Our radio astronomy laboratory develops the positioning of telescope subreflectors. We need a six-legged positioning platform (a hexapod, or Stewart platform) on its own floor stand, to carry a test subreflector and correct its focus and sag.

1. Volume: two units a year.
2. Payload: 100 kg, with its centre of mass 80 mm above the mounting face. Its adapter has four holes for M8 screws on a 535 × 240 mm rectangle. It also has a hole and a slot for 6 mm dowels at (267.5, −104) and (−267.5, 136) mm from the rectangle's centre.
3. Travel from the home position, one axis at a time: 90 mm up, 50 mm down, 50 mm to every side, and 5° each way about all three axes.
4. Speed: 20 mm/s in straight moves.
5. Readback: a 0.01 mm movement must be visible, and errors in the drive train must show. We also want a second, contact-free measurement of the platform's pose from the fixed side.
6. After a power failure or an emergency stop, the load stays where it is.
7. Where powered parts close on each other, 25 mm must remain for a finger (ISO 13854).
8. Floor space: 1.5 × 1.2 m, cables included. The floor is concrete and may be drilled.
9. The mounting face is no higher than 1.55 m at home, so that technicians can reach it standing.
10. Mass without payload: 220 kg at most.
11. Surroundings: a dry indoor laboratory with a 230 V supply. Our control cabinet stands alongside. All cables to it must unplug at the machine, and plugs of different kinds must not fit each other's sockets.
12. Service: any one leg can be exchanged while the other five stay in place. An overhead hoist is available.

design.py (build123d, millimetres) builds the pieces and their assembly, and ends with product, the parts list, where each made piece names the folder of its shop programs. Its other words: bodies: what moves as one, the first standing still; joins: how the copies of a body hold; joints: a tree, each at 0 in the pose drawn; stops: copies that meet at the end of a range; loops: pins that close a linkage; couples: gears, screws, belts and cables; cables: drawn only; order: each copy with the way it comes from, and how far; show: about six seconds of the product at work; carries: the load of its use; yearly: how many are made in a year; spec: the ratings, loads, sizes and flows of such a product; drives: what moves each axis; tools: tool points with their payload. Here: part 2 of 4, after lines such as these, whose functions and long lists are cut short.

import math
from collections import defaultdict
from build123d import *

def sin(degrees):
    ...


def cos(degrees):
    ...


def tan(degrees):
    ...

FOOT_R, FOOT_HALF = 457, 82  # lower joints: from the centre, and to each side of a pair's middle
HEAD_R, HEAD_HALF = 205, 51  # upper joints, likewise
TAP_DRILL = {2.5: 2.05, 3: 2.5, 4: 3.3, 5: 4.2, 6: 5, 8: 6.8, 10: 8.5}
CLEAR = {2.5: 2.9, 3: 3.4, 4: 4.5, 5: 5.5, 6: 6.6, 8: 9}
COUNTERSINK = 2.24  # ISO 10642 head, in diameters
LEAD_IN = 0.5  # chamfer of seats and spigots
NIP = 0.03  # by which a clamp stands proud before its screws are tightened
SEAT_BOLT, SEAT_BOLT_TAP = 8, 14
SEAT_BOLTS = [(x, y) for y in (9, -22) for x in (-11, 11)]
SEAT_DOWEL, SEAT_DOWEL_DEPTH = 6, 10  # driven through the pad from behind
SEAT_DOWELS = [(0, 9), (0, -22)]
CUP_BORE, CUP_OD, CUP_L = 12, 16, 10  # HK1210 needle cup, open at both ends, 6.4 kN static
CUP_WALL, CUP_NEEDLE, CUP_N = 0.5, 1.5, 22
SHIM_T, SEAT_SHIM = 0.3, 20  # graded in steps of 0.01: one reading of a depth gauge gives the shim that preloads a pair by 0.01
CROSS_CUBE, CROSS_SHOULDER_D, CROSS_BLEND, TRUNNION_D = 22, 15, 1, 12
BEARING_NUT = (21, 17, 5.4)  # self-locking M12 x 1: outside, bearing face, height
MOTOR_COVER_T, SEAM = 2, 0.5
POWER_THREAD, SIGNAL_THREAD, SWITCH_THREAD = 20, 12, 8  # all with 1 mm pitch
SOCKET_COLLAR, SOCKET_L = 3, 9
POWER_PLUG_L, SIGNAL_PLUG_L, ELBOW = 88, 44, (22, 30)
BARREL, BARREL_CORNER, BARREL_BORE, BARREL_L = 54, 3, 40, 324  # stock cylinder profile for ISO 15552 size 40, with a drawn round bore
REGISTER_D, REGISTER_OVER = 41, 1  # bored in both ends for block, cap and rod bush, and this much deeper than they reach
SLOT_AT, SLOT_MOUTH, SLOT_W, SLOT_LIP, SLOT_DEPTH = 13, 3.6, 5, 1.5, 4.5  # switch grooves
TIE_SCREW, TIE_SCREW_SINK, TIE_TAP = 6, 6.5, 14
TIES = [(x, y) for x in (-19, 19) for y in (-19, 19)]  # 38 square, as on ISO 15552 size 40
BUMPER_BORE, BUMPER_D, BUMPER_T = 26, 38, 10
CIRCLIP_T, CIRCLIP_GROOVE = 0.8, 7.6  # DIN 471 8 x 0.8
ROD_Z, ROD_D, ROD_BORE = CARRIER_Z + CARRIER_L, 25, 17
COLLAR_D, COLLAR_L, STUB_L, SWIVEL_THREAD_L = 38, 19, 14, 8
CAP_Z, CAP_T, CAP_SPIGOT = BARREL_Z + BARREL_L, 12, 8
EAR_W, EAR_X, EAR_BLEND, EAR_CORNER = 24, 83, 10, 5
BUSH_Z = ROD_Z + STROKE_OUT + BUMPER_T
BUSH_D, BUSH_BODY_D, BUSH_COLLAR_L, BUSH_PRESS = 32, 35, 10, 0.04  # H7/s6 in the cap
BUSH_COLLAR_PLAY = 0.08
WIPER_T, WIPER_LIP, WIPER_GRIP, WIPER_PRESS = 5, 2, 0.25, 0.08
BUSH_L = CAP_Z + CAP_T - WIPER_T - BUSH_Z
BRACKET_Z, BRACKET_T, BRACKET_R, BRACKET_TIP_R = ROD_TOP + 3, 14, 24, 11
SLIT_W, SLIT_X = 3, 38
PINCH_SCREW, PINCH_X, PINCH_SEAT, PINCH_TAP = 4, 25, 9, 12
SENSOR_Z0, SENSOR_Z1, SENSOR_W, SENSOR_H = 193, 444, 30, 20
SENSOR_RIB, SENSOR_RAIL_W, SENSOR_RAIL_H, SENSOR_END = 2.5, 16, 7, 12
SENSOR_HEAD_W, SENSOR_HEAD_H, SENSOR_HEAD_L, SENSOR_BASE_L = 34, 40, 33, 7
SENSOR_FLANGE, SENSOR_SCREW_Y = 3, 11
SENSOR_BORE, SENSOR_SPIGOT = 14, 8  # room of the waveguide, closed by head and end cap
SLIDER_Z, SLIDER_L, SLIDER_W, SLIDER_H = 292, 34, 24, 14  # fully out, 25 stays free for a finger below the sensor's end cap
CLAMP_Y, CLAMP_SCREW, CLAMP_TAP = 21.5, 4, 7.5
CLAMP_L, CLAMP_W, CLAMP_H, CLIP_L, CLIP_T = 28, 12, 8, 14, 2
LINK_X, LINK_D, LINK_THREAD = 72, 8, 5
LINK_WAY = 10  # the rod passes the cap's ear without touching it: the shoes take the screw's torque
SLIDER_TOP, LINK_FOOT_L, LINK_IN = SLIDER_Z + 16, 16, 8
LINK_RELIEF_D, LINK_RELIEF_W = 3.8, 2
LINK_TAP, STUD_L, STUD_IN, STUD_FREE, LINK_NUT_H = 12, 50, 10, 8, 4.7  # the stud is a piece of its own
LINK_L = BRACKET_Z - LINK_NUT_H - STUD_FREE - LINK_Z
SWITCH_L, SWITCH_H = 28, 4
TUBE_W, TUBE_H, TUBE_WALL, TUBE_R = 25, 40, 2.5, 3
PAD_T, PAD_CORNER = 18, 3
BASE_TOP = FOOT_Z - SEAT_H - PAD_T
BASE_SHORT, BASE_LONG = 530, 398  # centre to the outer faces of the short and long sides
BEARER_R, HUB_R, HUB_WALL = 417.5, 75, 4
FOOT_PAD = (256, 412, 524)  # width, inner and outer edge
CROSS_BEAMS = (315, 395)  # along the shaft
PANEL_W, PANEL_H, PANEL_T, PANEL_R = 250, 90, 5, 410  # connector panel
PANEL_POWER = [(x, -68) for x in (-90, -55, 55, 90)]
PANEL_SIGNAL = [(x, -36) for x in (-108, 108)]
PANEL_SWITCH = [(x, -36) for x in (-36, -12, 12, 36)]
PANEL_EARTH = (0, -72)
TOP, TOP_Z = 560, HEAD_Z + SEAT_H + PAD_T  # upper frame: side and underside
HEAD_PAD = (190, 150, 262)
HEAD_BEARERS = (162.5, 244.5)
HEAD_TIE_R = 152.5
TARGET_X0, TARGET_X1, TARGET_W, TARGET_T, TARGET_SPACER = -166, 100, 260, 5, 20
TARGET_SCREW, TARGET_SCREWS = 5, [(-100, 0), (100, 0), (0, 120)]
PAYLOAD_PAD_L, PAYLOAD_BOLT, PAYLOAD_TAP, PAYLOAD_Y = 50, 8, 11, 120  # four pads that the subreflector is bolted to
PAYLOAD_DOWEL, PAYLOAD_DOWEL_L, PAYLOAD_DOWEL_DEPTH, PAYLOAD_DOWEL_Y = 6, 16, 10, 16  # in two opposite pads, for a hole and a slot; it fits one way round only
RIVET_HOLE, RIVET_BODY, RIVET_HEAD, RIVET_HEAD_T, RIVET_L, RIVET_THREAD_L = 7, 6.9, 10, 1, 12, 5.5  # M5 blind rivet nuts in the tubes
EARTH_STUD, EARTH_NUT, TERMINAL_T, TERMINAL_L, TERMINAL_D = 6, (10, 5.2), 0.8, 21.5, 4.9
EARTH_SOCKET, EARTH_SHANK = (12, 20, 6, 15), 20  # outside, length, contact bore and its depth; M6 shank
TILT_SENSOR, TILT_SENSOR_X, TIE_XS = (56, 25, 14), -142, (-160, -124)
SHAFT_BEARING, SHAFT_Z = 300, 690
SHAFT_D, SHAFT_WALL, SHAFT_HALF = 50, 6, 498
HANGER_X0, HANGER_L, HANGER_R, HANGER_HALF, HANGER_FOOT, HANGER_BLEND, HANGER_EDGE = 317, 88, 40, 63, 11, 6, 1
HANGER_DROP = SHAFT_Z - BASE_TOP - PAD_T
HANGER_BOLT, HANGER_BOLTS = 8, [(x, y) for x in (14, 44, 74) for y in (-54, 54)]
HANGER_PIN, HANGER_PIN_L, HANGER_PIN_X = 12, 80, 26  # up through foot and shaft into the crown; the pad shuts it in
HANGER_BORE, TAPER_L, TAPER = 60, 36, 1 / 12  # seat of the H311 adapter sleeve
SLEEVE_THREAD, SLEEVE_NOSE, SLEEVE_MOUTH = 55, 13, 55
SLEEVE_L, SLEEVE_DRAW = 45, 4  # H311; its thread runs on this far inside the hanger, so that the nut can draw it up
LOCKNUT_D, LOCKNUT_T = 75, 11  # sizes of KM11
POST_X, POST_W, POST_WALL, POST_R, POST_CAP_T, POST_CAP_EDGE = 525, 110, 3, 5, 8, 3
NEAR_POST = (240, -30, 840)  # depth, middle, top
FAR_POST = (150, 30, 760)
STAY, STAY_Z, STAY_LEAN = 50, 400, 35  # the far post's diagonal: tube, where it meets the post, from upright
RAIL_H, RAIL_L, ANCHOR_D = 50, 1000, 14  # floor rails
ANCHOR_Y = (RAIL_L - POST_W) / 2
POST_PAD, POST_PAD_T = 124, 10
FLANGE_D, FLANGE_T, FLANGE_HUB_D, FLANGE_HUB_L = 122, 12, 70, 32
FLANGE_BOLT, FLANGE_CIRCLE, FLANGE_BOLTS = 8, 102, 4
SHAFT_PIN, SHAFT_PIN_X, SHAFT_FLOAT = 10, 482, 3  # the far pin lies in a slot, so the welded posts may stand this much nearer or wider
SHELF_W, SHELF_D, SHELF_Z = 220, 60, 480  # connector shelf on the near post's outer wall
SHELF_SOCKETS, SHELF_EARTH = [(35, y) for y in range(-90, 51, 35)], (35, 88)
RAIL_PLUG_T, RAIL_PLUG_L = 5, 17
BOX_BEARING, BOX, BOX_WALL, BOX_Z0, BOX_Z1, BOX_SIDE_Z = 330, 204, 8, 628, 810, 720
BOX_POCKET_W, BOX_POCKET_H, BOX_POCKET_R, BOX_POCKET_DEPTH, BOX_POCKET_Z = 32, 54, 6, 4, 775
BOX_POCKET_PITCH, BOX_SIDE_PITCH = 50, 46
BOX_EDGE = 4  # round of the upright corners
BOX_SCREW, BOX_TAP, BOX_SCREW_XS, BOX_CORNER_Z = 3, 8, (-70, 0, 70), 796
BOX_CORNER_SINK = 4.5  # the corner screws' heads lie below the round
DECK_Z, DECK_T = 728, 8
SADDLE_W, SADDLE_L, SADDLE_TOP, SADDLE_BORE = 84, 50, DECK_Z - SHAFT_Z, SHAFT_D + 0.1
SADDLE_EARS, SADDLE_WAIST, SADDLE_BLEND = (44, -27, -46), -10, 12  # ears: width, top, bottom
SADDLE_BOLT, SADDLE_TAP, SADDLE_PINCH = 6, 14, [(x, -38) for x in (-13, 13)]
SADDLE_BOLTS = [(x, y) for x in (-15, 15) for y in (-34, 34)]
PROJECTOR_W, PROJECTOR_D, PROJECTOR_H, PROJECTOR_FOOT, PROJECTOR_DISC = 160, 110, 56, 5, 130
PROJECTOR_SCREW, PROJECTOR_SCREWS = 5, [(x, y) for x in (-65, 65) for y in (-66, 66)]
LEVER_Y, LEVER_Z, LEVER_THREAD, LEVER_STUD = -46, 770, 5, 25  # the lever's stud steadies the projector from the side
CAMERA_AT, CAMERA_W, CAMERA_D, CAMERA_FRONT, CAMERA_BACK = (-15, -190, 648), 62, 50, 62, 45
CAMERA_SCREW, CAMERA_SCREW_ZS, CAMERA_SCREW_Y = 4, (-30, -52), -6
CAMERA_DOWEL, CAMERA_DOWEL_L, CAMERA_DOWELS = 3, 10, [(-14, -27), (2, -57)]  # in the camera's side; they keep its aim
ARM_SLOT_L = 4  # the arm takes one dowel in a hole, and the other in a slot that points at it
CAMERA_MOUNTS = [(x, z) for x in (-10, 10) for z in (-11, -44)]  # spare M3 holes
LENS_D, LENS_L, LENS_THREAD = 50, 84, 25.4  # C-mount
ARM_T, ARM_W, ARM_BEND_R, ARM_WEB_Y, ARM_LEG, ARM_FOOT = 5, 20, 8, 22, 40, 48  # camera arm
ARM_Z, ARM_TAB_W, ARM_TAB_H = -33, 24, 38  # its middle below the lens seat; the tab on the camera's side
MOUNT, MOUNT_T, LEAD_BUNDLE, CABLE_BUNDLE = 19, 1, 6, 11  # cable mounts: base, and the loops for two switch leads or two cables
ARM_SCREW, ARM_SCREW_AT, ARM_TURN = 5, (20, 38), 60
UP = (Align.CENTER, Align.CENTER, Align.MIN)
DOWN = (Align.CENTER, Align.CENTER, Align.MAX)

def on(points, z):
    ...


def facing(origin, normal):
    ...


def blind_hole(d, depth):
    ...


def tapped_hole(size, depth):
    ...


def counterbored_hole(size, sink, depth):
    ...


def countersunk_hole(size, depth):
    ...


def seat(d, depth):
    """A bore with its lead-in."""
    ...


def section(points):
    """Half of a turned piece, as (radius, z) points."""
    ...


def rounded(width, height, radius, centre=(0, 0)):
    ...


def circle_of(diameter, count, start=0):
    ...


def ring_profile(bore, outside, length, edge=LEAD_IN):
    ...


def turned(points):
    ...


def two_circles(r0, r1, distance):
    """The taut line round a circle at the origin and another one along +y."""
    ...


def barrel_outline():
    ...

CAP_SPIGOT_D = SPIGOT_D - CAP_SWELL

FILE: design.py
def rod_bush_profile():
    bore, collar, body, nose, step = ROD_D / 2, (REGISTER_D - BUSH_COLLAR_PLAY) / 2, BUSH_BODY_D / 2, (BUSH_D + BUSH_PRESS) / 2, CAP_Z - CAP_SPIGOT - BUSH_Z
    return [(bore, LEAD_IN), (bore + LEAD_IN, 0), (collar - LEAD_IN, 0), (collar, LEAD_IN), (collar, BUSH_COLLAR_L), (body, BUSH_COLLAR_L), (body, step), (nose, step), (nose, BUSH_L - LEAD_IN), (nose - LEAD_IN, BUSH_L), (bore, BUSH_L)]


def make_rod_bush():
    return turned(rod_bush_profile())


def cap_outline():
    with BuildSketch() as sketch:
        add(barrel_outline())
        Rectangle(EAR_X, EAR_W, align=(Align.MIN, Align.CENTER))
        fillet(sketch.vertices().group_by(Axis.X)[-1], EAR_CORNER)
        fillet([v for v in sketch.vertices() if abs(v.X - BARREL / 2) < 0.01 and abs(v.Y) < EAR_W / 2 + 0.01], EAR_BLEND)
    return sketch.sketch


def make_front_cap():
    with BuildPart() as cap:
        extrude(cap_outline(), amount=CAP_T)
        chamfer(cap.edges().group_by(Axis.Z)[-1], LEAD_IN)
        Cylinder(CAP_SPIGOT_D / 2, CAP_SPIGOT, align=DOWN)
        chamfer(cap.edges().group_by(Axis.Z)[0], LEAD_IN)
        with Locations(Pos(0, 0, CAP_T), facing((0, 0, -CAP_SPIGOT), (0, 0, -1))):
            seat(BUSH_D, CAP_T)
        with Locations((LINK_X, 0, CAP_T)):
            seat(LINK_WAY, CAP_T)
        with on(TIES, CAP_T):
            counterbored_hole(TIE_SCREW, TIE_SCREW_SINK, CAP_T)
    return cap.part


def bracket_outline():
    with BuildSketch() as sketch:
        add(two_circles(BRACKET_R, BRACKET_TIP_R, LINK_X), rotation=-90)
    return sketch.sketch


SLIT = [(0, 0), (SLIT_X, 0), (SLIT_X, -BRACKET_R)]  # along the arm, then out through its flank
STUD_SLOT = [(LINK_X, 0), (LINK_X + BRACKET_TIP_R + LINK_THREAD, 0)]  # open toward the tip


def make_rod_bracket():
    with BuildPart() as bracket:
        extrude(bracket_outline(), amount=BRACKET_T, dir=(0, 0, 1))
        chamfer(bracket.edges().group_by(Axis.Z)[-1], LEAD_IN)
        with Locations((0, 0, BRACKET_T)):
            seat(COLLAR_D, BRACKET_T)
        with Locations((LINK_X, 0, BRACKET_T)):
            blind_hole(CLEAR[LINK_THREAD], BRACKET_T)
        with BuildSketch():
            for start, end, width in (*zip(SLIT, SLIT[1:], (SLIT_W, SLIT_W)), (*STUD_SLOT, LINK_THREAD)):
                SlotCenterPoint(((start[0] + end[0]) / 2, (start[1] + end[1]) / 2), end, width)
        extrude(amount=BRACKET_T, mode=Mode.SUBTRACT)
        with Locations(facing((PINCH_X, -BRACKET_R, BRACKET_T / 2), (0, -1, 0))):
            counterbored_hole(PINCH_SCREW, BRACKET_R - PINCH_SEAT, BRACKET_R)
        with Locations(facing((PINCH_X, SLIT_W / 2, BRACKET_T / 2), (0, -1, 0))):
            tapped_hole(PINCH_SCREW, PINCH_TAP)
    return bracket.part


def link_profile():
    r, stub = LINK_D / 2, LINK_THREAD / 2
    return [(0, -LINK_FOOT_L), (stub - LEAD_IN, -LINK_FOOT_L), (stub, LEAD_IN - LINK_FOOT_L), (stub, -LINK_RELIEF_W), (LINK_RELIEF_D / 2, -LINK_RELIEF_W), (LINK_RELIEF_D / 2, 0), (r, 0), (r, LINK_L - LEAD_IN), (r - LEAD_IN, LINK_L), (0, LINK_L)]


def make_guide_rod():
    with BuildPart() as rod:
        revolve(section(link_profile()), Axis.Z)
        with Locations((0, 0, LINK_L)):
            tapped_hole(LINK_THREAD, LINK_TAP)
    return rod.part


def make_bumper():
    return turned(ring_profile(BUMPER_BORE, BUMPER_D, BUMPER_T))


def make_wiper():
    """The lip is drawn free: the rod spreads it."""
    r0, r1 = ROD_D / 2, (BUSH_D + WIPER_PRESS) / 2
    return turned([(r0 + 1, 0), (r1, 0), (r1, WIPER_T), (r0 + 2, WIPER_T), (r0 + 0.8, WIPER_T + WIPER_LIP), (r0 - WIPER_GRIP, WIPER_T + WIPER_LIP), (r0, WIPER_T)])


# ================================================================ stroke sensor and switches (the barrel's face is x = 0)
def make_sensor_rail():
    with BuildPart() as rail:
        with BuildSketch() as profile:
            Rectangle(SENSOR_H, SENSOR_W, align=(Align.MIN, Align.CENTER))
            fillet(profile.vertices().group_by(Axis.X)[-1], 5)
            Rectangle(SENSOR_RIB, SENSOR_W + 2 * SENSOR_RIB, align=(Align.MIN, Align.CENTER))
            Rectangle(SENSOR_H + SENSOR_RAIL_H, SENSOR_RAIL_W - 5, align=(Align.MIN, Align.CENTER))
            with Locations((SENSOR_H + SENSOR_RAIL_H - 2.5, 0)):
                RectangleRounded(5, SENSOR_RAIL_W, 2)
            with Locations((SENSOR_H / 2, 0)):
                Circle(SENSOR_BORE / 2, mode=Mode.SUBTRACT)
        extrude(amount=SENSOR_Z1 - SENSOR_END - SENSOR_Z0)
    return rail.part


def make_sensor_end():
    with BuildPart() as end:
        extrude(rounded(SENSOR_H + SENSOR_RAIL_H, SENSOR_W, 5, ((SENSOR_H + SENSOR_RAIL_H) / 2, 0)), amount=SENSOR_END)
        with Locations((SENSOR_H / 2, 0, 0)):
            Cylinder(SENSOR_BORE / 2, SENSOR_SPIGOT, align=DOWN)
    return end.part


def sensor_head_outline():
    return rounded(SENSOR_HEAD_H, SENSOR_HEAD_W, 4, (SENSOR_HEAD_H / 2 + 1, 0))


def make_sensor_head():
    with BuildPart() as head:
        extrude(sensor_head_outline(), amount=-SENSOR_HEAD_L)
        with BuildSketch(Plane.XY.offset(-SENSOR_FLANGE)):  # seam of the flange
            add(sensor_head_outline())
            offset(amount=-SEAM, mode=Mode.SUBTRACT)
        extrude(amount=-SEAM, mode=Mode.SUBTRACT)
        with on([(SENSOR_HEAD_H - 6, y) for y in (-SENSOR_SCREW_Y, SENSOR_SCREW_Y)], 0):
            Cylinder(2.5, 2, align=UP)  # the flange's screws
        with Locations((SENSOR_H / 2, 0, 0)):
            Cylinder(SENSOR_BORE / 2, SENSOR_SPIGOT, align=UP)
    return head.part


SENSOR_SOCKET_X = SENSOR_HEAD_H / 2 + 1


def make_sensor_base():
    with BuildPart() as base:
        extrude(sensor_head_outline(), amount=-SENSOR_BASE_L)
        chamfer(base.edges().group_by(Axis.Z)[0], 2)
        with Locations((SENSOR_SOCKET_X, 0, -SENSOR_BASE_L)):
            Cylinder(8, SOCKET_COLLAR, align=DOWN)
            Cylinder(SIGNAL_THREAD / 2, SOCKET_COLLAR + SOCKET_L, align=DOWN)
    return base.part


def make_sensor_slider():
    link, play = LINK_X - BARREL / 2, 0.1
    with BuildPart() as slider:
        with BuildSketch():
            with Locations((SENSOR_H + play + SLIDER_H / 2, 0)):
                RectangleRounded(SLIDER_H, SLIDER_W, 2)
            Rectangle(2 * (SENSOR_H + SENSOR_RAIL_H), SENSOR_RAIL_W - 5 + 2 * play, mode=Mode.SUBTRACT)
            with Locations((SENSOR_H + SENSOR_RAIL_H - 2.5, 0)):
                Rectangle(5 + 2 * play, SENSOR_RAIL_W + 2 * play, mode=Mode.SUBTRACT)
        extrude(amount=SLIDER_L / 2, both=True)
        with Locations(facing((link, 0, 0), (1, 0, 0))):  # ball stud and its socket
            Cylinder(3, link - SENSOR_H - SLIDER_H, align=DOWN)
            Sphere(6)
        with Locations((link, 0, 0)):
            Cylinder(4.5, SLIDER_TOP - SLIDER_Z, align=UP)
        with Locations((link, 0, SLIDER_TOP - SLIDER_Z)):
            blind_hole(LINK_THREAD, LINK_IN + 2)
    return slider.part


def make_sensor_clamp():
    """The screw's axis is z, the barrel's face z = 0, the sensor toward -y."""
    with BuildPart() as clamp:
        Box(CLAMP_L, CLAMP_W, CLAMP_H, align=UP)
        chamfer(clamp.edges().group_by(Axis.Z)[-1].filter_by(Axis.Y), 1)
        with Locations((0, SENSOR_W / 2 + SENSOR_RIB - CLAMP_Y, 0)):
            Box(CLAMP_L, CLAMP_W, SENSOR_RIB - NIP, align=(Align.CENTER, Align.MAX, Align.MIN), mode=Mode.SUBTRACT)
        Hole(CLEAR[CLAMP_SCREW] / 2)
    return clamp.part


def make_sensor_clip():
    with BuildPart() as clip:
        with Locations((0, CLIP_T / 2, 0)):
            Box(CLIP_L, CLAMP_W + CLIP_T, CLIP_T, align=UP)
        with Locations((0, (CLAMP_W + CLIP_T) / 2, 0)):
            Box(CLIP_L, CLIP_T, CLAMP_H - 1, align=DOWN)
        fillet(clip.edges().filter_by(Axis.X).group_by(Axis.Z)[-1].sort_by(Axis.Y)[-1], CLIP_T)
        Hole(CLEAR[CLAMP_SCREW] / 2)
    return clip.part


def make_limit_switch():
    with BuildPart() as switch:
        with BuildSketch():
            with Locations((-SLOT_DEPTH, 0)):
                Rectangle(SLOT_DEPTH - SLOT_LIP, SLOT_W - 0.2, align=(Align.MIN, Align.CENTER))
                Rectangle(SLOT_DEPTH + SWITCH_H, SLOT_MOUTH - 0.2, align=(Align.MIN, Align.CENTER))
            with Locations((0.2, 0)):
                Rectangle(SWITCH_H - 0.2, 6, align=(Align.MIN, Align.CENTER))
        extrude(amount=SWITCH_L / 2, both=True)
    return switch.part


# ================================================================ plugs and sockets (z points from the socket's collar along the plug)
def make_power_plug():
    with BuildPart() as plug:
        revolve(section([(0, 0), (11.5, 0), (12.5, 1), (12.5, 17), (10, 19), (10, 23), (12.5, 24), (12.5, 32), (10.5, 34), (10.5, 62), (12.5, 63), (12.5, 74), (8.5, 76), (8.5, POWER_PLUG_L), (0, POWER_PLUG_L)]), Axis.Z)
        with PolarLocations(13.2, 10):
            with Locations((0, 0, 3), (0, 0, 63)):
                Cylinder(1.6, 12, align=UP, mode=Mode.SUBTRACT)  # grip flutes
        with Locations((0, 0, POWER_PLUG_L - 8)):
            Box(7, 24, 8, align=UP)  # saddle of the cable clamp
        Cylinder(POWER_THREAD / 2, SOCKET_L + 1, align=UP, mode=Mode.SUBTRACT)
    return plug.part


def make_signal_plug(thread):
    r = thread / 2
    with BuildPart() as plug:
        revolve(section([(0, 0), (r + 1.5, 0), (r + 1.5, 12), (r + 0.5, 13), (r + 0.5, 34), (thread / 3, SIGNAL_PLUG_L), (0, SIGNAL_PLUG_L)]), Axis.Z)
        Cylinder(r, SOCKET_L + 1, align=UP, mode=Mode.SUBTRACT)
    return plug.part


def make_sensor_plug():
    with BuildPart() as plug:
        Cylinder(7.5, 12, align=UP)
        Cylinder(6.5, ELBOW[0], align=UP)
        with Locations((0, 0, ELBOW[0])):
            Box(15, 15, 15)
        with Locations(facing((0, 0, ELBOW[0]), (1, 0, 0))):
            Cone(7, 4.5, ELBOW[1], align=UP)
        Cylinder(SIGNAL_THREAD / 2, SOCKET_L + 1, align=UP, mode=Mode.SUBTRACT)
    return plug.part


def make_socket(thread):
    """A feed-through that screws into a panel; the cabinet's cable goes on its far end."""
    with BuildPart() as socket:
        with BuildSketch():
            RegularPolygon(thread / 2 + 2, 6, major_radius=False)
        extrude(amount=SOCKET_COLLAR)
        Cylinder(thread / 2, SOCKET_COLLAR + SOCKET_L, align=UP)
        Cylinder(thread / 2, PANEL_T + SOCKET_L, align=DOWN)
    return socket.part


def make_earth_socket():
    """Its shank goes through the panel from behind; the cabinet's earth plug locks into the bore."""
    outside, length, contact, depth = EARTH_SOCKET
    with BuildPart() as socket:
        with BuildSketch():
            RegularPolygon(outside / 2 + 1, 6, major_radius=False)
        extrude(amount=SOCKET_COLLAR)
        Cylinder(outside / 2, length, align=UP)
        Cylinder(EARTH_STUD / 2, EARTH_SHANK, align=DOWN)
        with Locations((0, 0, length)):
            blind_hole(contact, depth)
    return socket.part


# ================================================================ welded frames
def make_tube(length, start=0, end=0, width=TUBE_W, height=TUBE_H, wall=TUBE_WALL, radius=TUBE_R, holes=()):
    """Along x from 0. start, end: mitres, which move the cut toward +x on the +y side. holes: (d, mouth, outward normal) in one wall."""
    with BuildPart() as tube:
        with BuildSketch(Plane.YZ.offset(-width)):
            RectangleRounded(width, height, radius)
            RectangleRounded(width - 2 * wall, height - 2 * wall, max(radius - wall, 0.5), mode=Mode.SUBTRACT)
        extrude(amount=length + 2 * width)
        split(bisect_by=Plane((0, 0, 0), z_dir=(cos(start), -sin(start), 0)))
        split(bisect_by=Plane((length, 0, 0), z_dir=(-cos(end), sin(end), 0)))
        for d, mouth, normal in holes:
            with Locations(facing(mouth, normal)):
                blind_hole(d, wall + 1)
    return tube.part


def chord(radius, other):
    """Half the length of a line at radius from the centre, between two lines at other that are turned 60 degrees from it."""
    return (other - radius * cos(60)) / sin(60)


HALF_W = TUBE_W / 2
SHORT_R, LONG_R, LONG_IN, BEARER_IN, TOP_IN = BASE_SHORT - HALF_W, BASE_LONG - HALF_W, BASE_LONG - TUBE_W, BEARER_R - HALF_W, TOP / 2 - TUBE_W
CROSS_ENDS = [CROSS_BEAMS[0] * tan(30) - HALF_W / cos(30), (BEARER_IN - CROSS_BEAMS[1] * cos(30)) / sin(30)]
CROSS_STARTS = [-CROSS_ENDS[0], (CROSS_BEAMS[1] * cos(30) - LONG_IN) / sin(30)]
BRACE_OFF = HALF_W / cos(45)  # the braces' inner edges lie on the diagonals
BEARER_STARTS = [(HALF_W - HEAD_BEARERS[0] * sin(30)) / cos(30), (HEAD_BEARERS[1] * cos(30) - TOP_IN) / sin(30)]
BEARER_ENDS = [(TOP_IN - r * sin(30)) / cos(30) for r in HEAD_BEARERS]
POST_SECTION = dict(wall=POST_WALL, radius=POST_R, height=POST_W)
RAIL_SECTION = dict(wall=POST_WALL, radius=POST_R, width=POST_W, height=RAIL_H)

# The camera arm is a bent strip from the camera's side to the front spoke.
BOX_PLACE = Rot(0, 0, BOX_BEARING)
CAMERA_PLACE = BOX_PLACE * Pos(CAMERA_AT)
ARM_PLACE = CAMERA_PLACE * Pos(CAMERA_W / 2, ARM_WEB_Y, ARM_Z)
ARM_WEB = (-HALF_W - RIVET_HEAD_T - ARM_PLACE.position.X) / cos(BOX_BEARING)
ARM_FOOT_PLACE = Pos(ARM_WEB, 0) * Rot(0, 0, -ARM_TURN)
ARM_HOLES = [(ARM_PLACE * ARM_FOOT_PLACE * Pos(at, 0)).position for at in ARM_SCREW_AT]

TUBES = {
    "Base short side": dict(length=2 * chord(SHORT_R, LONG_R), start=-30, end=30),
    "Base long side": dict(length=2 * chord(LONG_R, SHORT_R), start=-30, end=30),
    "Base bearer": dict(length=2 * chord(BEARER_R, LONG_IN), start=30, end=-30),
    "Long spoke": dict(length=BEARER_IN - HUB_R),
    "Short spoke": dict(length=LONG_IN - HUB_R),
    "Front spoke": dict(length=LONG_IN - HUB_R, holes=[(RIVET_HOLE, (-at.Y - HUB_R, -HALF_W, at.Z - BASE_TOP + TUBE_H / 2), (0, -1, 0)) for at in ARM_HOLES]),
    "Shaft spoke": dict(length=CROSS_BEAMS[0] - HALF_W - HUB_R),
    "Inner cross beam": dict(length=CROSS_ENDS[0] - CROSS_STARTS[0], start=30, end=-30),
    "Outer cross beam": dict(length=CROSS_ENDS[1] - CROSS_STARTS[1], start=-60, end=60),
    "Top side": dict(length=TOP - TUBE_W, start=-45, end=45),
    "Top middle beam": dict(length=2 * TOP_IN, holes=[(RIVET_HOLE, (TOP_IN + x, 0, -TUBE_H / 2), (0, 0, -1)) for x, y in TARGET_SCREWS if not y]),
    "Top back beam": dict(length=TOP_IN - HALF_W, holes=[(RIVET_HOLE, (y - HALF_W, 0, -TUBE_H / 2), (0, 0, -1)) for x, y in TARGET_SCREWS if y]),
    "Top brace": dict(length=(TOP_IN - HALF_W - BRACE_OFF) / cos(45), start=45, end=-45),
    "Top tie": dict(length=2 * HEAD_TIE_R, start=45, end=-45),
    "Inner top bearer": dict(length=BEARER_ENDS[0] - BEARER_STARTS[0], start=30, end=30),
    "Outer top bearer": dict(length=BEARER_ENDS[1] - BEARER_STARTS[1], start=-60, end=30),
    "Floor rail": dict(length=RAIL_L, holes=[(ANCHOR_D, (RAIL_L / 2 + y, 0, way * RAIL_H / 2), (0, 0, way)) for y in (-ANCHOR_Y, ANCHOR_Y) for way in (-1, 1)], **RAIL_SECTION),
    "Floor tie": dict(length=2 * POST_X, **RAIL_SECTION),
    "Near post": dict(length=NEAR_POST[2] - POST_CAP_T - RAIL_H, width=NEAR_POST[0], **POST_SECTION),
    "Post stay": dict(length=(STAY_Z - RAIL_H) / cos(STAY_LEAN), start=STAY_LEAN, end=STAY_LEAN - 90, width=STAY, height=STAY),
    "Far post": dict(length=FAR_POST[2] - POST_CAP_T - RAIL_H, width=FAR_POST[0], **POST_SECTION),
}


def make_frame_tube(name):
    return make_tube(**TUBES[name])


def make_hub():
    with BuildPart() as hub:
        Cylinder(HUB_R, TUBE_H)
        Hole(HUB_R - HUB_WALL)
    return hub.part


def plate(outline, thickness, *drillings):
    """drillings: (diameter, centres), all through."""
    with BuildPart() as piece:
        extrude(outline, amount=thickness)
        for d, centres in drillings:
            with on(centres, thickness):
                blind_hole(d, thickness)
    return piece.part


def pad_outline(pad):
    return rounded(pad[0], pad[2] - pad[1], PAD_CORNER, (0, (pad[1] + pad[2]) / 2))


def foot_pad_holes(pattern):
    return [(side * FOOT_HALF + x, FOOT_R - y) for side in (-1, 1) for x, y in pattern]


def head_pad_holes(pattern):
    return [(side * (HEAD_HALF + y), HEAD_R + x) for side in (-1, 1) for x, y in pattern]


def joint_pad(pad, holes):
    return plate(pad_outline(pad), PAD_T, (CLEAR[SEAT_BOLT], holes(SEAT_BOLTS)), (SEAT_DOWEL, holes(SEAT_DOWELS)))


def make_foot_pad():
    return joint_pad(FOOT_PAD, foot_pad_holes)


def make_head_pad():
    return joint_pad(HEAD_PAD, head_pad_holes)


def hanger_pad_outline():
    return rounded(HANGER_L, 2 * HANGER_HALF, PAD_CORNER, (HANGER_L / 2, 0))


def make_hanger_pad():
    return plate(hanger_pad_outline(), PAD_T, (HANGER_BOLT, HANGER_BOLTS))


def panel_outline():
    return rounded(PANEL_W, PANEL_H, PAD_CORNER, (0, -PANEL_H / 2))


def make_connector_panel():
    return plate(panel_outline(), PANEL_T, (POWER_THREAD, PANEL_POWER), (SIGNAL_THREAD, PANEL_SIGNAL), (SWITCH_THREAD, PANEL_SWITCH), (EARTH_STUD, [PANEL_EARTH]))


def shelf_outline():
    return rounded(SHELF_D, SHELF_W, PAD_CORNER, (SHELF_D / 2, 0))


def make_connector_shelf():
    return plate(shelf_outline(), PANEL_T, (SIGNAL_THREAD, SHELF_SOCKETS), (EARTH_STUD, [SHELF_EARTH]))


def make_payload_pad():
    with BuildPart() as pad:
        Box(TUBE_W, PAYLOAD_PAD_L, PAD_T, align=UP)
        with Locations((0, 0, PAD_T)):
            tapped_hole(PAYLOAD_BOLT, PAYLOAD_TAP)
        with Locations((0, PAYLOAD_DOWEL_Y, PAD_T)):
            blind_hole(PAYLOAD_DOWEL, PAYLOAD_DOWEL_DEPTH)
    return pad.part


def make_rail_plug():
    def slice_of(inset):
        return rounded(POST_W - 2 * inset, RAIL_H - 2 * inset, max(POST_R - inset, 0.5))

    with BuildPart() as plug:
        extrude(slice_of(0), amount=RAIL_PLUG_T)
        fillet(plug.edges().group_by(Axis.Z)[-1], 2)
        extrude(slice_of(POST_WALL + 1.2), amount=-RAIL_PLUG_L)
        for depth in range(4, RAIL_PLUG_L, 4):  # ribs
            extrude(Pos(0, 0, -depth) * slice_of(POST_WALL), amount=1)
        extrude(slice_of(POST_WALL + 2.8), amount=-RAIL_PLUG_L, mode=Mode.SUBTRACT)
    return plug.part


def post_cap_outline(post):
    return rounded(POST_W, post[0], POST_R)


def make_post_cap(post):
    with BuildPart() as cap:
        extrude(post_cap_outline(post), amount=POST_CAP_T)
        fillet(cap.edges().group_by(Axis.Z)[-1], POST_CAP_EDGE)
    return cap.part


FLANGE_HOLES = circle_of(FLANGE_CIRCLE, FLANGE_BOLTS, 45)


def post_pad_outline():
    return rounded(POST_PAD, POST_PAD, 2 * PAD_CORNER)


def make_post_pad():
    return plate(post_pad_outline(), POST_PAD_T, (FLANGE_BOLT, FLANGE_HOLES))


def target_outline():
    return rounded(TARGET_X1 - TARGET_X0, TARGET_W, PAD_CORNER, ((TARGET_X0 + TARGET_X1) / 2, 0))


TARGET_HOLES = [(x * cos(BOX_BEARING) + y * sin(BOX_BEARING), y * cos(BOX_BEARING) - x * sin(BOX_BEARING)) for x, y in TARGET_SCREWS]


def make_target_plate():
    with BuildPart() as target:
        extrude(target_outline(), amount=TARGET_T)
        with Locations(*[facing((x, y, 0), (0, 0, -1)) for x, y in TARGET_HOLES]):
            countersunk_hole(TARGET_SCREW, TARGET_T)
    return target.part


def make_tilt_sensor():
    with BuildPart() as sensor:
        Box(*TILT_SENSOR, align=UP)
        fillet(sensor.edges().filter_by(Axis.Z), 3)
    return sensor.part


def make_cable_tie():
    height = TUBE_H + TILT_SENSOR[2]
    with BuildPart() as tie:
        with BuildSketch(Plane.YZ):
            RectangleRounded(TUBE_W + 2, height + 2, 1.1)
            with Locations((HALF_W + 2.5, height / 2 - 7)):
                Rectangle(4, 6)
            Rectangle(TUBE_W, height, mode=Mode.SUBTRACT)
        extrude(amount=1.8, both=True)
    return tie.part


def mount_rise(bundle):
    return MOUNT_T + 1 + bundle / 2


def make_cable_mount(bundle):
    """A self-adhesive base with its tie drawn shut; the cables run along x."""
    with BuildPart() as mount:
        extrude(rounded(MOUNT, MOUNT, 2), amount=MOUNT_T)
        Box(8, 8, MOUNT_T + 1, align=UP)
        with BuildSketch(Plane.YZ):
            with Locations((0, mount_rise(bundle))):
                Circle(bundle / 2 + 1.2)
                Circle(bundle / 2, mode=Mode.SUBTRACT)
        extrude(amount=1.8, both=True)
    return mount.part


# ================================================================ cross shaft
HANGER_PINS = (-HANGER_X0 - HANGER_PIN_X, HANGER_X0 + HANGER_PIN_X)
SHAFT_SLOT = (SHAFT_PIN, SHAFT_PIN + 2 * SHAFT_FLOAT, 4)  # width, length, corner


def make_cross_shaft():
    """All four pins stand upright, along y."""
    with BuildPart() as shaft:
        Cylinder(SHAFT_D / 2, 2 * SHAFT_HALF)
        chamfer(shaft.edges().filter_by(GeomType.CIRCLE), 1)
        Hole(SHAFT_D / 2 - SHAFT_WALL)
        with Locations(*[facing((0, -SHAFT_D, z), (0, -1, 0)) for z in HANGER_PINS]):
            blind_hole(HANGER_PIN, 2 * SHAFT_D)
        with Locations(facing((0, -SHAFT_D, SHAFT_PIN_X), (0, -1, 0))):
            blind_hole(SHAFT_PIN, 2 * SHAFT_D)
        with BuildSketch(Plane.XZ):
            with Locations((0, -SHAFT_PIN_X)):
                RectangleRounded(*SHAFT_SLOT)
        extrude(amount=SHAFT_D, both=True, mode=Mode.SUBTRACT)
    return shaft.part


FLANGE_BORE = SHAFT_D + 0.1
FLANGE_PIN_Z = POST_X - POST_PAD_T - SHAFT_PIN_X


def shaft_flange_profile():
    bore, rim, hub, length = FLANGE_BORE / 2, FLANGE_D / 2, FLANGE_HUB_D / 2, FLANGE_T + FLANGE_HUB_L
    return [(bore, 0), (rim, 0), (rim, FLANGE_T - 1), (rim - 1, FLANGE_T), (hub, FLANGE_T), (hub, length - 1), (hub - 1, length), (bore + 1, length), (bore, length - 1)]


def make_shaft_flange():
    with BuildPart() as flange:
        revolve(section(shaft_flange_profile()), Axis.Z)
        with on(FLANGE_HOLES, FLANGE_T):
            blind_hole(CLEAR[FLANGE_BOLT], FLANGE_T)
        with Locations((0, 0, FLANGE_PIN_Z)):
            Cylinder(SHAFT_PIN / 2, 2 * FLANGE_D, rotation=(90, 0, 0), mode=Mode.SUBTRACT)
    return flange.part


def hanger_outline(blend=HANGER_BLEND):
    foot = HANGER_FOOT - HANGER_DROP
    with BuildSketch() as sketch:
        with BuildLine():
            Polyline((HANGER_R, 0), (HANGER_R, foot), (HANGER_HALF, foot), (HANGER_HALF, -HANGER_DROP), (-HANGER_HALF, -HANGER_DROP), (-HANGER_HALF, foot), (-HANGER_R, foot), (-HANGER_R, 0))
            ThreePointArc((-HANGER_R, 0), (0, HANGER_R), (HANGER_R, 0))
        make_face()
        fillet([v for v in sketch.vertices() if abs(v.X) < HANGER_R + 0.01 and v.Y < -1], blend)
    return sketch.sketch


TAPER_D = SLEEVE_MOUTH + TAPER * TAPER_L
HANGER_INSIDE = [(HANGER_BORE / 2, 0), (HANGER_BORE / 2, HANGER_L - TAPER_L), (TAPER_D / 2, HANGER_L - TAPER_L), (SLEEVE_MOUTH / 2, HANGER_L)]


def make_hanger():
    """The shaft runs along z, the foot lies at -y."""
    with BuildPart() as hanger:
        extrude(hanger_outline(), amount=HANGER_L, dir=(0, 0, 1))
        chamfer(hanger.edges().filter_by(Plane.XY), HANGER_EDGE)
        revolve(section([(0, 0), *HANGER_INSIDE, (0, HANGER_L)]), Axis.Z, mode=Mode.SUBTRACT)
        with Locations(*[facing((y, HANGER_FOOT - HANGER_DROP, x), (0, 1, 0)) for x, y in HANGER_BOLTS]):
            blind_hole(CLEAR[HANGER_BOLT], HANGER_FOOT)
        with Locations(facing((0, -HANGER_DROP, HANGER_PIN_X), (0, -1, 0))):
            seat(HANGER_PIN, HANGER_PIN_L)
    return hanger.part


def make_adapter_sleeve():
    inside = SLEEVE_L - SLEEVE_NOSE
    cone = [((SLEEVE_MOUTH + TAPER * depth) / 2, -depth) for depth in (inside, SLEEVE_DRAW)]
    with BuildPart() as sleeve:
        revolve(section([(SHAFT_D / 2, -inside), *cone, (SLEEVE_THREAD / 2, -SLEEVE_DRAW), (SLEEVE_THREAD / 2, SLEEVE_NOSE), (SHAFT_D / 2, SLEEVE_NOSE)]), Axis.Z)
        Box(2, SHAFT_D, 4 * TAPER_L, align=(Align.CENTER, Align.MAX, Align.CENTER), mode=Mode.SUBTRACT)
    return sleeve.part


def make_sleeve_nut():
    with BuildPart() as nut:
        Cylinder(LOCKNUT_D / 2, LOCKNUT_T, align=UP)
        chamfer(nut.edges().filter_by(GeomType.CIRCLE), 1)
        Hole(SLEEVE_THREAD / 2)
        with PolarLocations(LOCKNUT_D / 2, 4):
            Box(6, 7, LOCKNUT_T, align=UP, mode=Mode.SUBTRACT)
    return nut.part


# ================================================================ measuring unit
BOX_IN = BOX - 2 * BOX_WALL
DECK_MID = DECK_Z + DECK_T / 2

def wall_pockets(pitch):
    """Four pockets; the second is cut through as a window."""
    return [rounded(BOX_POCKET_W, BOX_POCKET_H, BOX_POCKET_R, ((k - 1.5) * pitch, BOX_POCKET_Z - BOX_Z1)) for k in range(4)]


WALL_SCREWS = [(x, DECK_MID - BOX_Z1) for x in BOX_SCREW_XS]
CORNER_SCREWS = [(side * (BOX - BOX_WALL) / 2, BOX_CORNER_Z - BOX_Z1) for side in (-1, 1)]


def box_wall(width, bottom, pitch, screws):
    """The outer face is z = 0, the top edge y = 0."""
    with BuildPart() as wall:
        Box(width, BOX_Z1 - bottom, BOX_WALL, align=(Align.CENTER, Align.MAX, Align.MAX))
        for k, pocket in enumerate(wall_pockets(pitch)):
            extrude(pocket, amount=-(BOX_WALL if k == 1 else BOX_POCKET_DEPTH), mode=Mode.SUBTRACT)
        with on(screws, 0):
            countersunk_hole(BOX_SCREW, BOX_WALL)
    return wall.part


def make_box_front():
    with BuildPart() as front:
        add(box_wall(BOX, BOX_Z0, BOX_POCKET_PITCH, WALL_SCREWS))
        fillet(front.edges().filter_by(Axis.Y).group_by(Axis.Z)[-1].group_by(SortBy.LENGTH)[-1], BOX_EDGE)
        with on(CORNER_SCREWS, 0):
            counterbored_hole(BOX_SCREW, BOX_CORNER_SINK, BOX_WALL)
    return front.part


SIDE_TAPS = [((side * BOX_IN / 2, BOX_CORNER_Z - BOX_Z1, -BOX_WALL / 2), (side, 0, 0)) for side in (-1, 1)]
LEVER_HOLE = (LEVER_Y, LEVER_Z - BOX_Z1, 0)


def make_box_side():
    with BuildPart() as side:
        add(box_wall(BOX_IN, BOX_SIDE_Z, BOX_SIDE_PITCH, WALL_SCREWS))
        with Locations(*[facing(*hole) for hole in SIDE_TAPS]):
            tapped_hole(BOX_SCREW, BOX_TAP)
        with Locations(LEVER_HOLE):
            blind_hole(LEVER_THREAD, BOX_WALL)
    return side.part


SHAFT_TURN = SHAFT_BEARING - BOX_BEARING
DECK_BOLTS = [(x * cos(SHAFT_TURN) - y * sin(SHAFT_TURN), x * sin(SHAFT_TURN) + y * cos(SHAFT_TURN)) for x, y in SADDLE_BOLTS]
DECK_TAPS = [((BOX_IN / 2 * cos(a) - x * sin(a), BOX_IN / 2 * sin(a) + x * cos(a), DECK_T / 2), (round(cos(a)), round(sin(a)), 0)) for a in (0, 90, 180, 270) for x in BOX_SCREW_XS]


def make_box_deck():
    with BuildPart() as deck:
        Box(BOX_IN, BOX_IN, DECK_T, align=UP)
        with on(DECK_BOLTS, DECK_T):
            countersunk_hole(SADDLE_BOLT, DECK_T)
        with on(PROJECTOR_SCREWS, DECK_T):
            blind_hole(PROJECTOR_SCREW, DECK_T)
        with Locations(*[facing(*hole) for hole in DECK_TAPS]):
            tapped_hole(BOX_SCREW, BOX_TAP)
    return deck.part


def saddle_outline():
    width, top, bottom = SADDLE_EARS
    half = [(width / 2, bottom), (width / 2, top), (SADDLE_W / 2, SADDLE_WAIST), (SADDLE_W / 2, SADDLE_TOP)]
    with BuildSketch() as sketch:
        Polygon(*half, *[(-x, y) for x, y in half[::-1]], align=None)
        fillet([v for v in sketch.vertices() if abs(v.Y - top) < 0.01], SADDLE_BLEND)
    return sketch.sketch


SADDLE_SEATS = [facing((SADDLE_EARS[0] / 2, y, z), (1, 0, 0)) for z, y in SADDLE_PINCH]


def make_saddle():
    """A slit collar under the box; the shaft runs along z."""
    with BuildPart() as saddle:
        extrude(saddle_outline(), amount=SADDLE_L / 2, both=True)
        Hole(SADDLE_BORE / 2)
        Box(SLIT_W, SADDLE_W, SADDLE_L, align=(Align.CENTER, Align.MAX, Align.CENTER), mode=Mode.SUBTRACT)
        with Locations(*SADDLE_SEATS):
            blind_hole(CLEAR[SADDLE_BOLT], SADDLE_EARS[0] / 2)
            blind_hole(SADDLE_BOLT, SADDLE_EARS[0])
        with Locations(*[facing((y, SADDLE_TOP, x), (0, 1, 0)) for x, y in SADDLE_BOLTS]):
            tapped_hole(SADDLE_BOLT, SADDLE_TAP)
    return saddle.part


def make_projector():
    with BuildPart() as projector:
        extrude(rounded(PROJECTOR_W, PROJECTOR_D + 40, 5), amount=PROJECTOR_FOOT)
        extrude(rounded(PROJECTOR_W, PROJECTOR_D, 5), amount=PROJECTOR_H)
        with Locations((0, 0, PROJECTOR_H)):
            Cylinder(PROJECTOR_DISC / 2, 6, align=UP)
        with Locations((0, 0, PROJECTOR_H + 6)):
            Cone(PROJECTOR_DISC / 2, 25, 6, align=UP)  # window of the line optics
        with on([(-70, 44), (70, 44)], PROJECTOR_H):  # aiming screws
            Cylinder(4, 14, align=UP)
            with Locations((0, 0, 14)):
                Cylinder(6.5, 9, align=UP)
        with on(PROJECTOR_SCREWS, PROJECTOR_FOOT):
            blind_hole(CLEAR[PROJECTOR_SCREW], PROJECTOR_FOOT)
    return projector.part


def make_clamp_lever():
    with BuildPart() as lever:
        for x, z, width, height in ((0, 13, 8.5, 7), (14, 16, 7.5, 6), (30, 22, 9, 6), (45, 27, 9.5, 5.5)):
            with BuildSketch(Plane((x, 0, z), x_dir=(0, 1, 0), z_dir=(1, 0, 0))):
                Ellipse(width / 2, height / 2)
        loft()
        revolve(section([(0, -LEVER_STUD), (LEVER_THREAD / 2, -LEVER_STUD), (LEVER_THREAD / 2, 0), (5, 0), (5, 4), (7, 4), (6, 19), (5, 20), (0, 20)]), Axis.Z)
    return lever.part


def make_camera_front():
    """The lens seat is z = 0."""
    with BuildPart() as front:
        extrude(rounded(CAMERA_W, CAMERA_D, 4), amount=-CAMERA_FRONT)
        chamfer(front.edges().group_by(Axis.Z)[-1], 2)
        with Locations(*[(0, side * CAMERA_D / 2, -18 - 6 * k) for side in (-1, 1) for k in range(4)]):
            Box(CAMERA_W, 3, 2.5, mode=Mode.SUBTRACT)  # cooling grooves
        blind_hole(LENS_THREAD, 6)
        with Locations(*[facing((CAMERA_W / 2, CAMERA_SCREW_Y, z), (1, 0, 0)) for z in CAMERA_SCREW_ZS]):
            blind_hole(CAMERA_SCREW, 9)
        with Locations(*[facing((CAMERA_W / 2, y, z), (1, 0, 0)) for y, z in CAMERA_DOWELS]):
            blind_hole(CAMERA_DOWEL, CAMERA_DOWEL_L - ARM_T + 1)
        with Locations(*[facing((x, side * CAMERA_D / 2, z), (0, side, 0)) for x, z in CAMERA_MOUNTS for side in (-1, 1)]):
            blind_hole(TAP_DRILL[3], 4)
    return front.part


def make_camera_back():
    with BuildPart() as back:
        extrude(rounded(CAMERA_W, CAMERA_D, 4), amount=-CAMERA_BACK)
        with Locations(*[(x, -CAMERA_D / 2, -CAMERA_BACK / 2) for x in range(6, 26, 4)]):
            Box(2, 4, CAMERA_BACK - 20, mode=Mode.SUBTRACT)  # fan slots
        with Locations((-13, -CAMERA_D / 2, -CAMERA_BACK / 2)):
            Box(26, 3, CAMERA_BACK - 20, mode=Mode.SUBTRACT)  # side recess
        with Locations((0, 0, -CAMERA_BACK)):
            Cylinder(8, SOCKET_COLLAR, align=DOWN)
            Cylinder(SIGNAL_THREAD / 2, SOCKET_COLLAR + SOCKET_L, align=DOWN)
    return back.part


def make_lens():
    r = LENS_D / 2
    with BuildPart() as lens:
        revolve(section([(0, -4), (LENS_THREAD / 2, -4), (LENS_THREAD / 2, 0), (r - 1, 0), (r - 1, 28), (r + 1, 29), (r + 1, 44), (r - 1, 45), (r - 1, 50), (r, 51), (r, 74), (r - 3, 76), (r - 3, LENS_L), (r - 6, LENS_L), (r - 8, LENS_L - 4), (0, LENS_L - 2)]), Axis.Z)
        with PolarLocations(r + 1, 30):
            with Locations((0, 0, 31)):
                Box(1.6, 1.6, 11, align=UP, mode=Mode.SUBTRACT)  # focus ring
        with PolarLocations(r, 30):
            with Locations((0, 0, 66)):
                Box(1.2, 1.6, 7, align=UP, mode=Mode.SUBTRACT)  # iris ring
        with Locations(*[Rot(0, 0, -30) * facing((r - 2, 0, z), (1, 0, 0)) for z in (23, 56)]):
            Cylinder(2, 6, align=UP)  # the rings' lock screws
    return lens.part


ARM_DOWELS = [facing((ARM_T, y - ARM_WEB_Y, z - ARM_Z), (1, 0, 0)) for y, z in CAMERA_DOWELS]


def arm_slot():
    hole, slot = (place.position for place in ARM_DOWELS)
    with BuildSketch(Plane(slot, x_dir=hole - slot, z_dir=(1, 0, 0))) as sketch:
        SlotOverall(ARM_SLOT_L, CAMERA_DOWEL)
    return sketch.sketch


def make_camera_arm():
    """The outside of the web is y = 0, the camera's side x = 0."""
    with BuildPart() as arm:
        with BuildSketch() as strip:
            toe = ARM_FOOT_PLACE * Pos(ARM_FOOT, 0)
            knee = ARM_WEB - ARM_T * tan(ARM_TURN / 2)
            Polygon((0, -ARM_LEG), (ARM_T, -ARM_LEG), (ARM_T, -ARM_T), (knee, -ARM_T), tuple((toe * Pos(0, -ARM_T)).position)[:2], tuple(toe.position)[:2], (ARM_WEB, 0), (0, 0), align=None)
            fillet([v for v in strip.vertices() if abs(v.Y + ARM_T) < 0.01], ARM_BEND_R)
            fillet([v for v in strip.vertices() if abs(v.Y) < 0.01], ARM_BEND_R + ARM_T)
        extrude(amount=ARM_W / 2, both=True)
        with Locations((0, -ARM_LEG, ARM_W / 2)):
            Box(ARM_T, ARM_TAB_W, ARM_TAB_H, align=(Align.MIN, Align.MIN, Align.MAX))
        with Locations(*[facing((ARM_T, CAMERA_SCREW_Y - ARM_WEB_Y, z - ARM_Z), (1, 0, 0)) for z in CAMERA_SCREW_ZS]):
            blind_hole(CLEAR[CAMERA_SCREW], ARM_T)
        with Locations(ARM_DOWELS[0]):
            blind_hole(CAMERA_DOWEL, ARM_T)
        extrude(arm_slot(), amount=-ARM_T, mode=Mode.SUBTRACT)
        with Locations(*[ARM_FOOT_PLACE * facing((at, 0, 0), (0, 1, 0)) for at in ARM_SCREW_AT]):
            blind_hole(CLEAR[ARM_SCREW], ARM_T)
    return arm.part


# ================================================================ standard parts
CAP_HEAD = {3: (5.5, 2.5), 4: (7, 3), 5: (8.5, 4), 6: (10, 5), 8: (13, 6)}  # ISO 4762: head, key
SUNK_KEY = {2.5: 1.5, 3: 2, 5: 3, 6: 4}  # ISO 10642


def hexagon_socket(key, depth):
    with BuildSketch() as sketch:
        RegularPolygon(key / 2, 6, major_radius=False)
    return extrude(sketch.sketch, amount=-depth, mode=Mode.PRIVATE)


def socket_screw(head, d, length, key, depth):
    """head: its outline from the shank to the top face."""
    with BuildPart() as screw:
        revolve(section([(0, -length), (0.4 * d, -length), (d / 2, 0.1 * d - length), *head, (0, head[-1][1])]), Axis.Z)
        with Locations((0, 0, head[-1][1])):
            add(hexagon_socket(key, depth), mode=Mode.SUBTRACT)
    return screw.part


def make_cap_screw(d, length):
    head, key = CAP_HEAD[d]
    return socket_screw([(d / 2, 0), (head / 2, 0), (head / 2, 0.9 * d), (0.45 * head, d)], d, length, key, 0.55 * d)


def make_sunk_screw(d, length):
    return socket_screw([(d / 2, -(COUNTERSINK - 1) * d / 2), (COUNTERSINK * d / 2, 0)], d, length, SUNK_KEY[d], 0.44 * d)


def make_set_screw(d, length):
    return socket_screw([(d / 2, 0)], d, length, d / 2, 0.39 * length)


def make_stud(d, length):
    return turned([(0, -length), (0.4 * d, -length), (d / 2, 0.1 * d - length), (d / 2, -0.1 * d), (0.4 * d, 0), (0, 0)])


def make_thumb_screw():
    return turned([(0, -12), (2, -12), (2, 0), (4, 0), (4, 5), (8, 6), (8, 9), (7.5, 9.5), (0, 9.5)])


def make_nut(d, across_flats, height):
    with BuildPart() as nut:
        with BuildSketch():
            RegularPolygon(across_flats / 2, 6, major_radius=False)
        extrude(amount=height)
        corner, edge = across_flats / 2 / cos(30), across_flats / 16
        revolve(section([(d / 2, 0), (across_flats / 2, 0), (corner, edge), (corner, height - edge), (across_flats / 2, height), (d / 2, height)]), Axis.Z, mode=Mode.INTERSECT)
    return nut.part


def make_spring_washer(bore, outside, thickness):
    """As pressed flat."""
    with BuildPart() as washer:
        add(make_sleeve(bore, outside, thickness))
        Box(outside, 0.8, thickness, align=(Align.MIN, Align.CENTER, Align.MIN), mode=Mode.SUBTRACT)
    return washer.part


def make_bearing_nut():
    outside, face, height = BEARING_NUT
    with BuildPart() as nut:
        revolve(section([(TRUNNION_D / 2, 0), (face / 2, 0), (outside / 2, 1.2), (outside / 2, height), (TRUNNION_D / 2, height)]), Axis.Z)
        with PolarLocations(outside / 2, 4):
            Box(3, 3, height, align=UP, mode=Mode.SUBTRACT)
    return nut.part


def make_rivet_nut():
    """The tube's face is z = 0. Drawn before its neck is folded behind the wall"""
    thread, neck, body, head, start = TARGET_SCREW / 2, TARGET_SCREW / 2 + 0.3, RIVET_BODY / 2, RIVET_HEAD / 2, RIVET_THREAD_L - RIVET_L
    return turned([(thread, -RIVET_L), (body - 0.4, -RIVET_L), (body, 0.4 - RIVET_L), (body, 0), (head, 0), (head, RIVET_HEAD_T), (neck, RIVET_HEAD_T), (neck, start), (thread, start)])


def make_ring_terminal():
    """The wire leaves along +x."""
    with BuildPart() as terminal:
        with BuildSketch():
            Circle(EARTH_STUD)
            Rectangle(TERMINAL_L / 2 + 1, 3.4, align=(Align.MIN, Align.CENTER))
            Circle(EARTH_STUD / 2 + 0.2, mode=Mode.SUBTRACT)
        extrude(amount=TERMINAL_T)
        with Locations(facing((TERMINAL_L, 0, 2), (1, 0, 0))):
            Cylinder(TERMINAL_D / 2, TERMINAL_L / 2, align=DOWN)
    return terminal.part


def make_sleeve(bore, outside, length):
    with BuildPart() as sleeve:
        Cylinder(outside / 2, length, align=UP)
        Hole(bore / 2)
    return sleeve.part


def make_shim(bore, bearing):
    return make_sleeve(bore, bearing[1] - 0.1, SHIM_T)


def make_pin(d, length, edge):
    return turned([(0, 0), (d / 2 - edge, 0), (d / 2, edge), (d / 2, length - edge), (d / 2 - edge, length), (0, length)])


def make_pull_dowel(d, length, thread):
    """ISO 8735: the thread by which it is drawn lies at z = 0."""
    with BuildPart() as dowel:
        add(make_pin(d, length, d / 10))
        with Locations(facing((0, 0, 0), (0, 0, -1))):
            blind_hole(TAP_DRILL[thread], 2 * thread)
    return dowel.part


def make_spring_pin(d, length, wall):
    """As closed up by its hole; free, it is 0.5 to 0.8 larger."""
    with BuildPart() as pin:
        revolve(section([(d / 2 - wall, 0), (d / 2 - 0.5, 0), (d / 2, wall), (d / 2, length - wall), (d / 2 - 0.5, length), (d / 2 - wall, length)]), Axis.Z)
        Box(0.5, d, length, align=(Align.CENTER, Align.MIN, Align.MIN), mode=Mode.SUBTRACT)
    return pin.part


def make_inner_ring(bearing):
    bore, outside, width = bearing
    land, track = bore / 2 + 0.16 * (outside - bore), bore / 2 + 0.1 * (outside - bore)
    return turned([(bore / 2, 0), (land, 0), (land, 0.3 * width), (track, 0.4 * width), (track, 0.6 * width), (land, 0.7 * width), (land, width), (bore / 2, width)])


def make_outer_ring(bearing):
    """With the balls and cage, drawn as a band that runs in the inner ring's track"""
    bore, outside, width = bearing
    land, track, race = bore / 2 + 0.16 * (outside - bore) + 0.05, bore / 2 + 0.1 * (outside - bore) + 0.05, outside / 2 - 0.16 * (outside - bore)
    half = [(outside / 2, 0), (race, 0), (race, 0.3), (land, 0.3), (land, 0.3 * width), (track, 0.4 * width)]
    return turned(half + [(r, width - z) for r, z in half[::-1]])


def make_needle_cup():
    with BuildPart() as cup:
        Cylinder(CUP_OD / 2, CUP_L)
        fillet(cup.edges().filter_by(GeomType.CIRCLE), 0.8 * CUP_WALL)  # drawn and rolled over
        Cylinder(CUP_OD / 2 - CUP_WALL, CUP_L - 2 * CUP_WALL, mode=Mode.SUBTRACT)
        Cylinder(CUP_BORE / 2 + 0.2 * CUP_NEEDLE, CUP_L, mode=Mode.SUBTRACT)  # the lips keep the cage in
    return Pos(0, 0, CUP_L / 2) * cup.part


def make_needles():
    middle, room = (CUP_BORE + CUP_NEEDLE) / 2, CUP_L - 2 * CUP_WALL
    with BuildPart() as needles:
        Cylinder(middle + 0.25 * CUP_NEEDLE, room - 0.2)  # the cage
        Cylinder(middle - 0.2 * CUP_NEEDLE, room, mode=Mode.SUBTRACT)
        with PolarLocations(middle, CUP_N):
            Cylinder(CUP_NEEDLE / 2 - 0.01, room - 0.4 * CUP_NEEDLE - 0.6)
    return Pos(0, 0, CUP_L / 2) * needles.part


def make_circlip():
    inner = CIRCLIP_GROOVE / 2
    with BuildPart() as clip:
        with BuildSketch():
            with Locations((0, 0.3)):
                Circle(inner + 1.2)
            with Locations((0, -0.6 * inner)):
                Rectangle(6.6, 2 * inner, align=(Align.CENTER, Align.MAX))
            Circle(inner + 3.2, mode=Mode.INTERSECT)
            Circle(inner, mode=Mode.SUBTRACT)
            Rectangle(1.8, 3 * inner, align=(Align.CENTER, Align.MAX), mode=Mode.SUBTRACT)
            with Locations((-2.1, -5.4), (2.1, -5.4)):
                Circle(0.6, mode=Mode.SUBTRACT)
        extrude(amount=CIRCLIP_T)
    return clip.part


# ================================================================ layout
PLACES, BODIES = defaultdict(list), defaultdict(list, base=[])
JOINS, JOINTS, LOOPS, COUPLES, STOPS, DRIVES, CABLES, ORDER = [], [], [], [], [], [], [], []
X, Y, Z = Vector(1, 0, 0), Vector(0, 1, 0), Vector(0, 0, 1)
FLIP = Rot(180, 0, 0)


def copy(piece, place, body="base"):
    PLACES[piece].append(place)
    BODIES[body].append(name := f"{piece}-{len(PLACES[piece])}")
    return name


def point(place, at=(0, 0, 0)):
    return [round(v, 4) for v in (place * Pos(at)).position]


def way(place, direction=Z):
    return [round(v, 6) for v in (place * Pos(direction)).position - place.position]


def put(names, place, travel, direction=Z):
    """A step of the order: these copies come from that direction of place."""
    return {"put": [names] if isinstance(names, str) else names, "from": way(place, direction), "travel": travel}


def fit(piece, places, body, travel=40, direction=Z):
    """Copies of one piece that all come from the same side."""
    return put([copy(piece, place, body) for place in places], places[0], travel, direction)


def group(name, steps):
    ORDER.append({"group": name, "steps": steps})
    return "@" + name


def first(name):
    return {"put": [name]}


def join(kind, name, *others):
    JOINS.extend([name, other, kind] for other in others)


def hinge(name, on_body, moves, place, direction, swing=None, square=0):
    JOINTS.append({"name": name, "type": "hinge", "on": on_body, "moves": moves, "at": point(place), "axis": way(place, direction), **({"range": [round(square - swing, 1), round(square + swing, 1)]} if swing else {})})


def cable(d, *through, finish="black rubber"):
    CABLES.append({"d": d, "finish": finish, "through": [[body, point(place, at), way(place, Vector(direction).normalized())] for body, place, at, direction in through]})


def bearing(name, place, inner_body, outer_body):
    return [copy(name + " inner ring", place, inner_body), copy(name + " outer ring", place, outer_body)]


def frame(origin, y, z):
    return Plane(origin, x_dir=y.cross(z), z_dir=z).location


def sector(bearing_angle):
    """+y points outward through a pair of joints."""
    return Rot(0, 0, bearing_angle - 90)


# ---------------------------------------------------------------- stand, cross shaft and base frame
WORLD, SHAFT = Location(), Rot(0, 0, SHAFT_BEARING)
SHAFT_ENDS = (SHAFT, SHAFT * Rot(0, 0, 180))
POST_MID = POST_X + POST_W / 2
SHELF = SHAFT * Pos(POST_X + POST_W, NEAR_POST[1], SHELF_Z)


def along_shaft(end, x):
    return end * frame(Vector(x, 0, SHAFT_Z), Z, X)


def lay_stand():
    ties = [copy("Floor tie", SHAFT * Pos(-POST_X, y, RAIL_H / 2)) for y in (-ANCHOR_Y, ANCHOR_Y)]
    steps, rails, posts = [{"put": ties}], [], []
    for end, name, (_, middle, top) in zip(SHAFT_ENDS, ("Near post", "Far post"), (NEAR_POST, FAR_POST)):
        rail = copy("Floor rail", end * Pos(POST_MID, -RAIL_L / 2, RAIL_H / 2) * Rot(0, 0, 90))
        post = copy(name, end * frame(Vector(POST_MID, middle, RAIL_H), Y, -X))
        cap = copy(name + " cap", end * Pos(POST_MID, middle, top - POST_CAP_T))
        pad = copy("Post pad", along_shaft(end, POST_X - POST_PAD_T))
        join("weld", rail, *ties, post)  # MAG fillets, as on both frames
        join("weld", post, cap, pad)
        rails.append(rail)
        posts.append(post)
        steps += [put(rail, end, 60, X), put(post, end, 60), put(cap, end, 30), put(pad, end, 30, -X)]
    foot = FAR_POST[1] - FAR_POST[0] / 2 - (STAY_Z - RAIL_H) * tan(STAY_LEAN)
    stay = copy("Post stay", end * frame(Vector(POST_MID, foot, RAIL_H), Y, -X) * Rot(0, 0, STAY_LEAN))
    join("weld", stay, rail, post)
    shelf = copy("Connector shelf", SHELF)
    join("weld", shelf, posts[0])
    ORDER.append(first(group("stand", [*steps, put(stay, end, 80, X), put(shelf, SHAFT, 40, X)])))
    for end, rail in zip(SHAFT_ENDS, rails):
        for side in (-1, 1):
            ORDER.append(fit("Rail plug", [end * frame(Vector(POST_MID, side * RAIL_L / 2, RAIL_H / 2), Z, Y * side)], "base", 30))
            join("press", rail, *ORDER[-1]["put"])
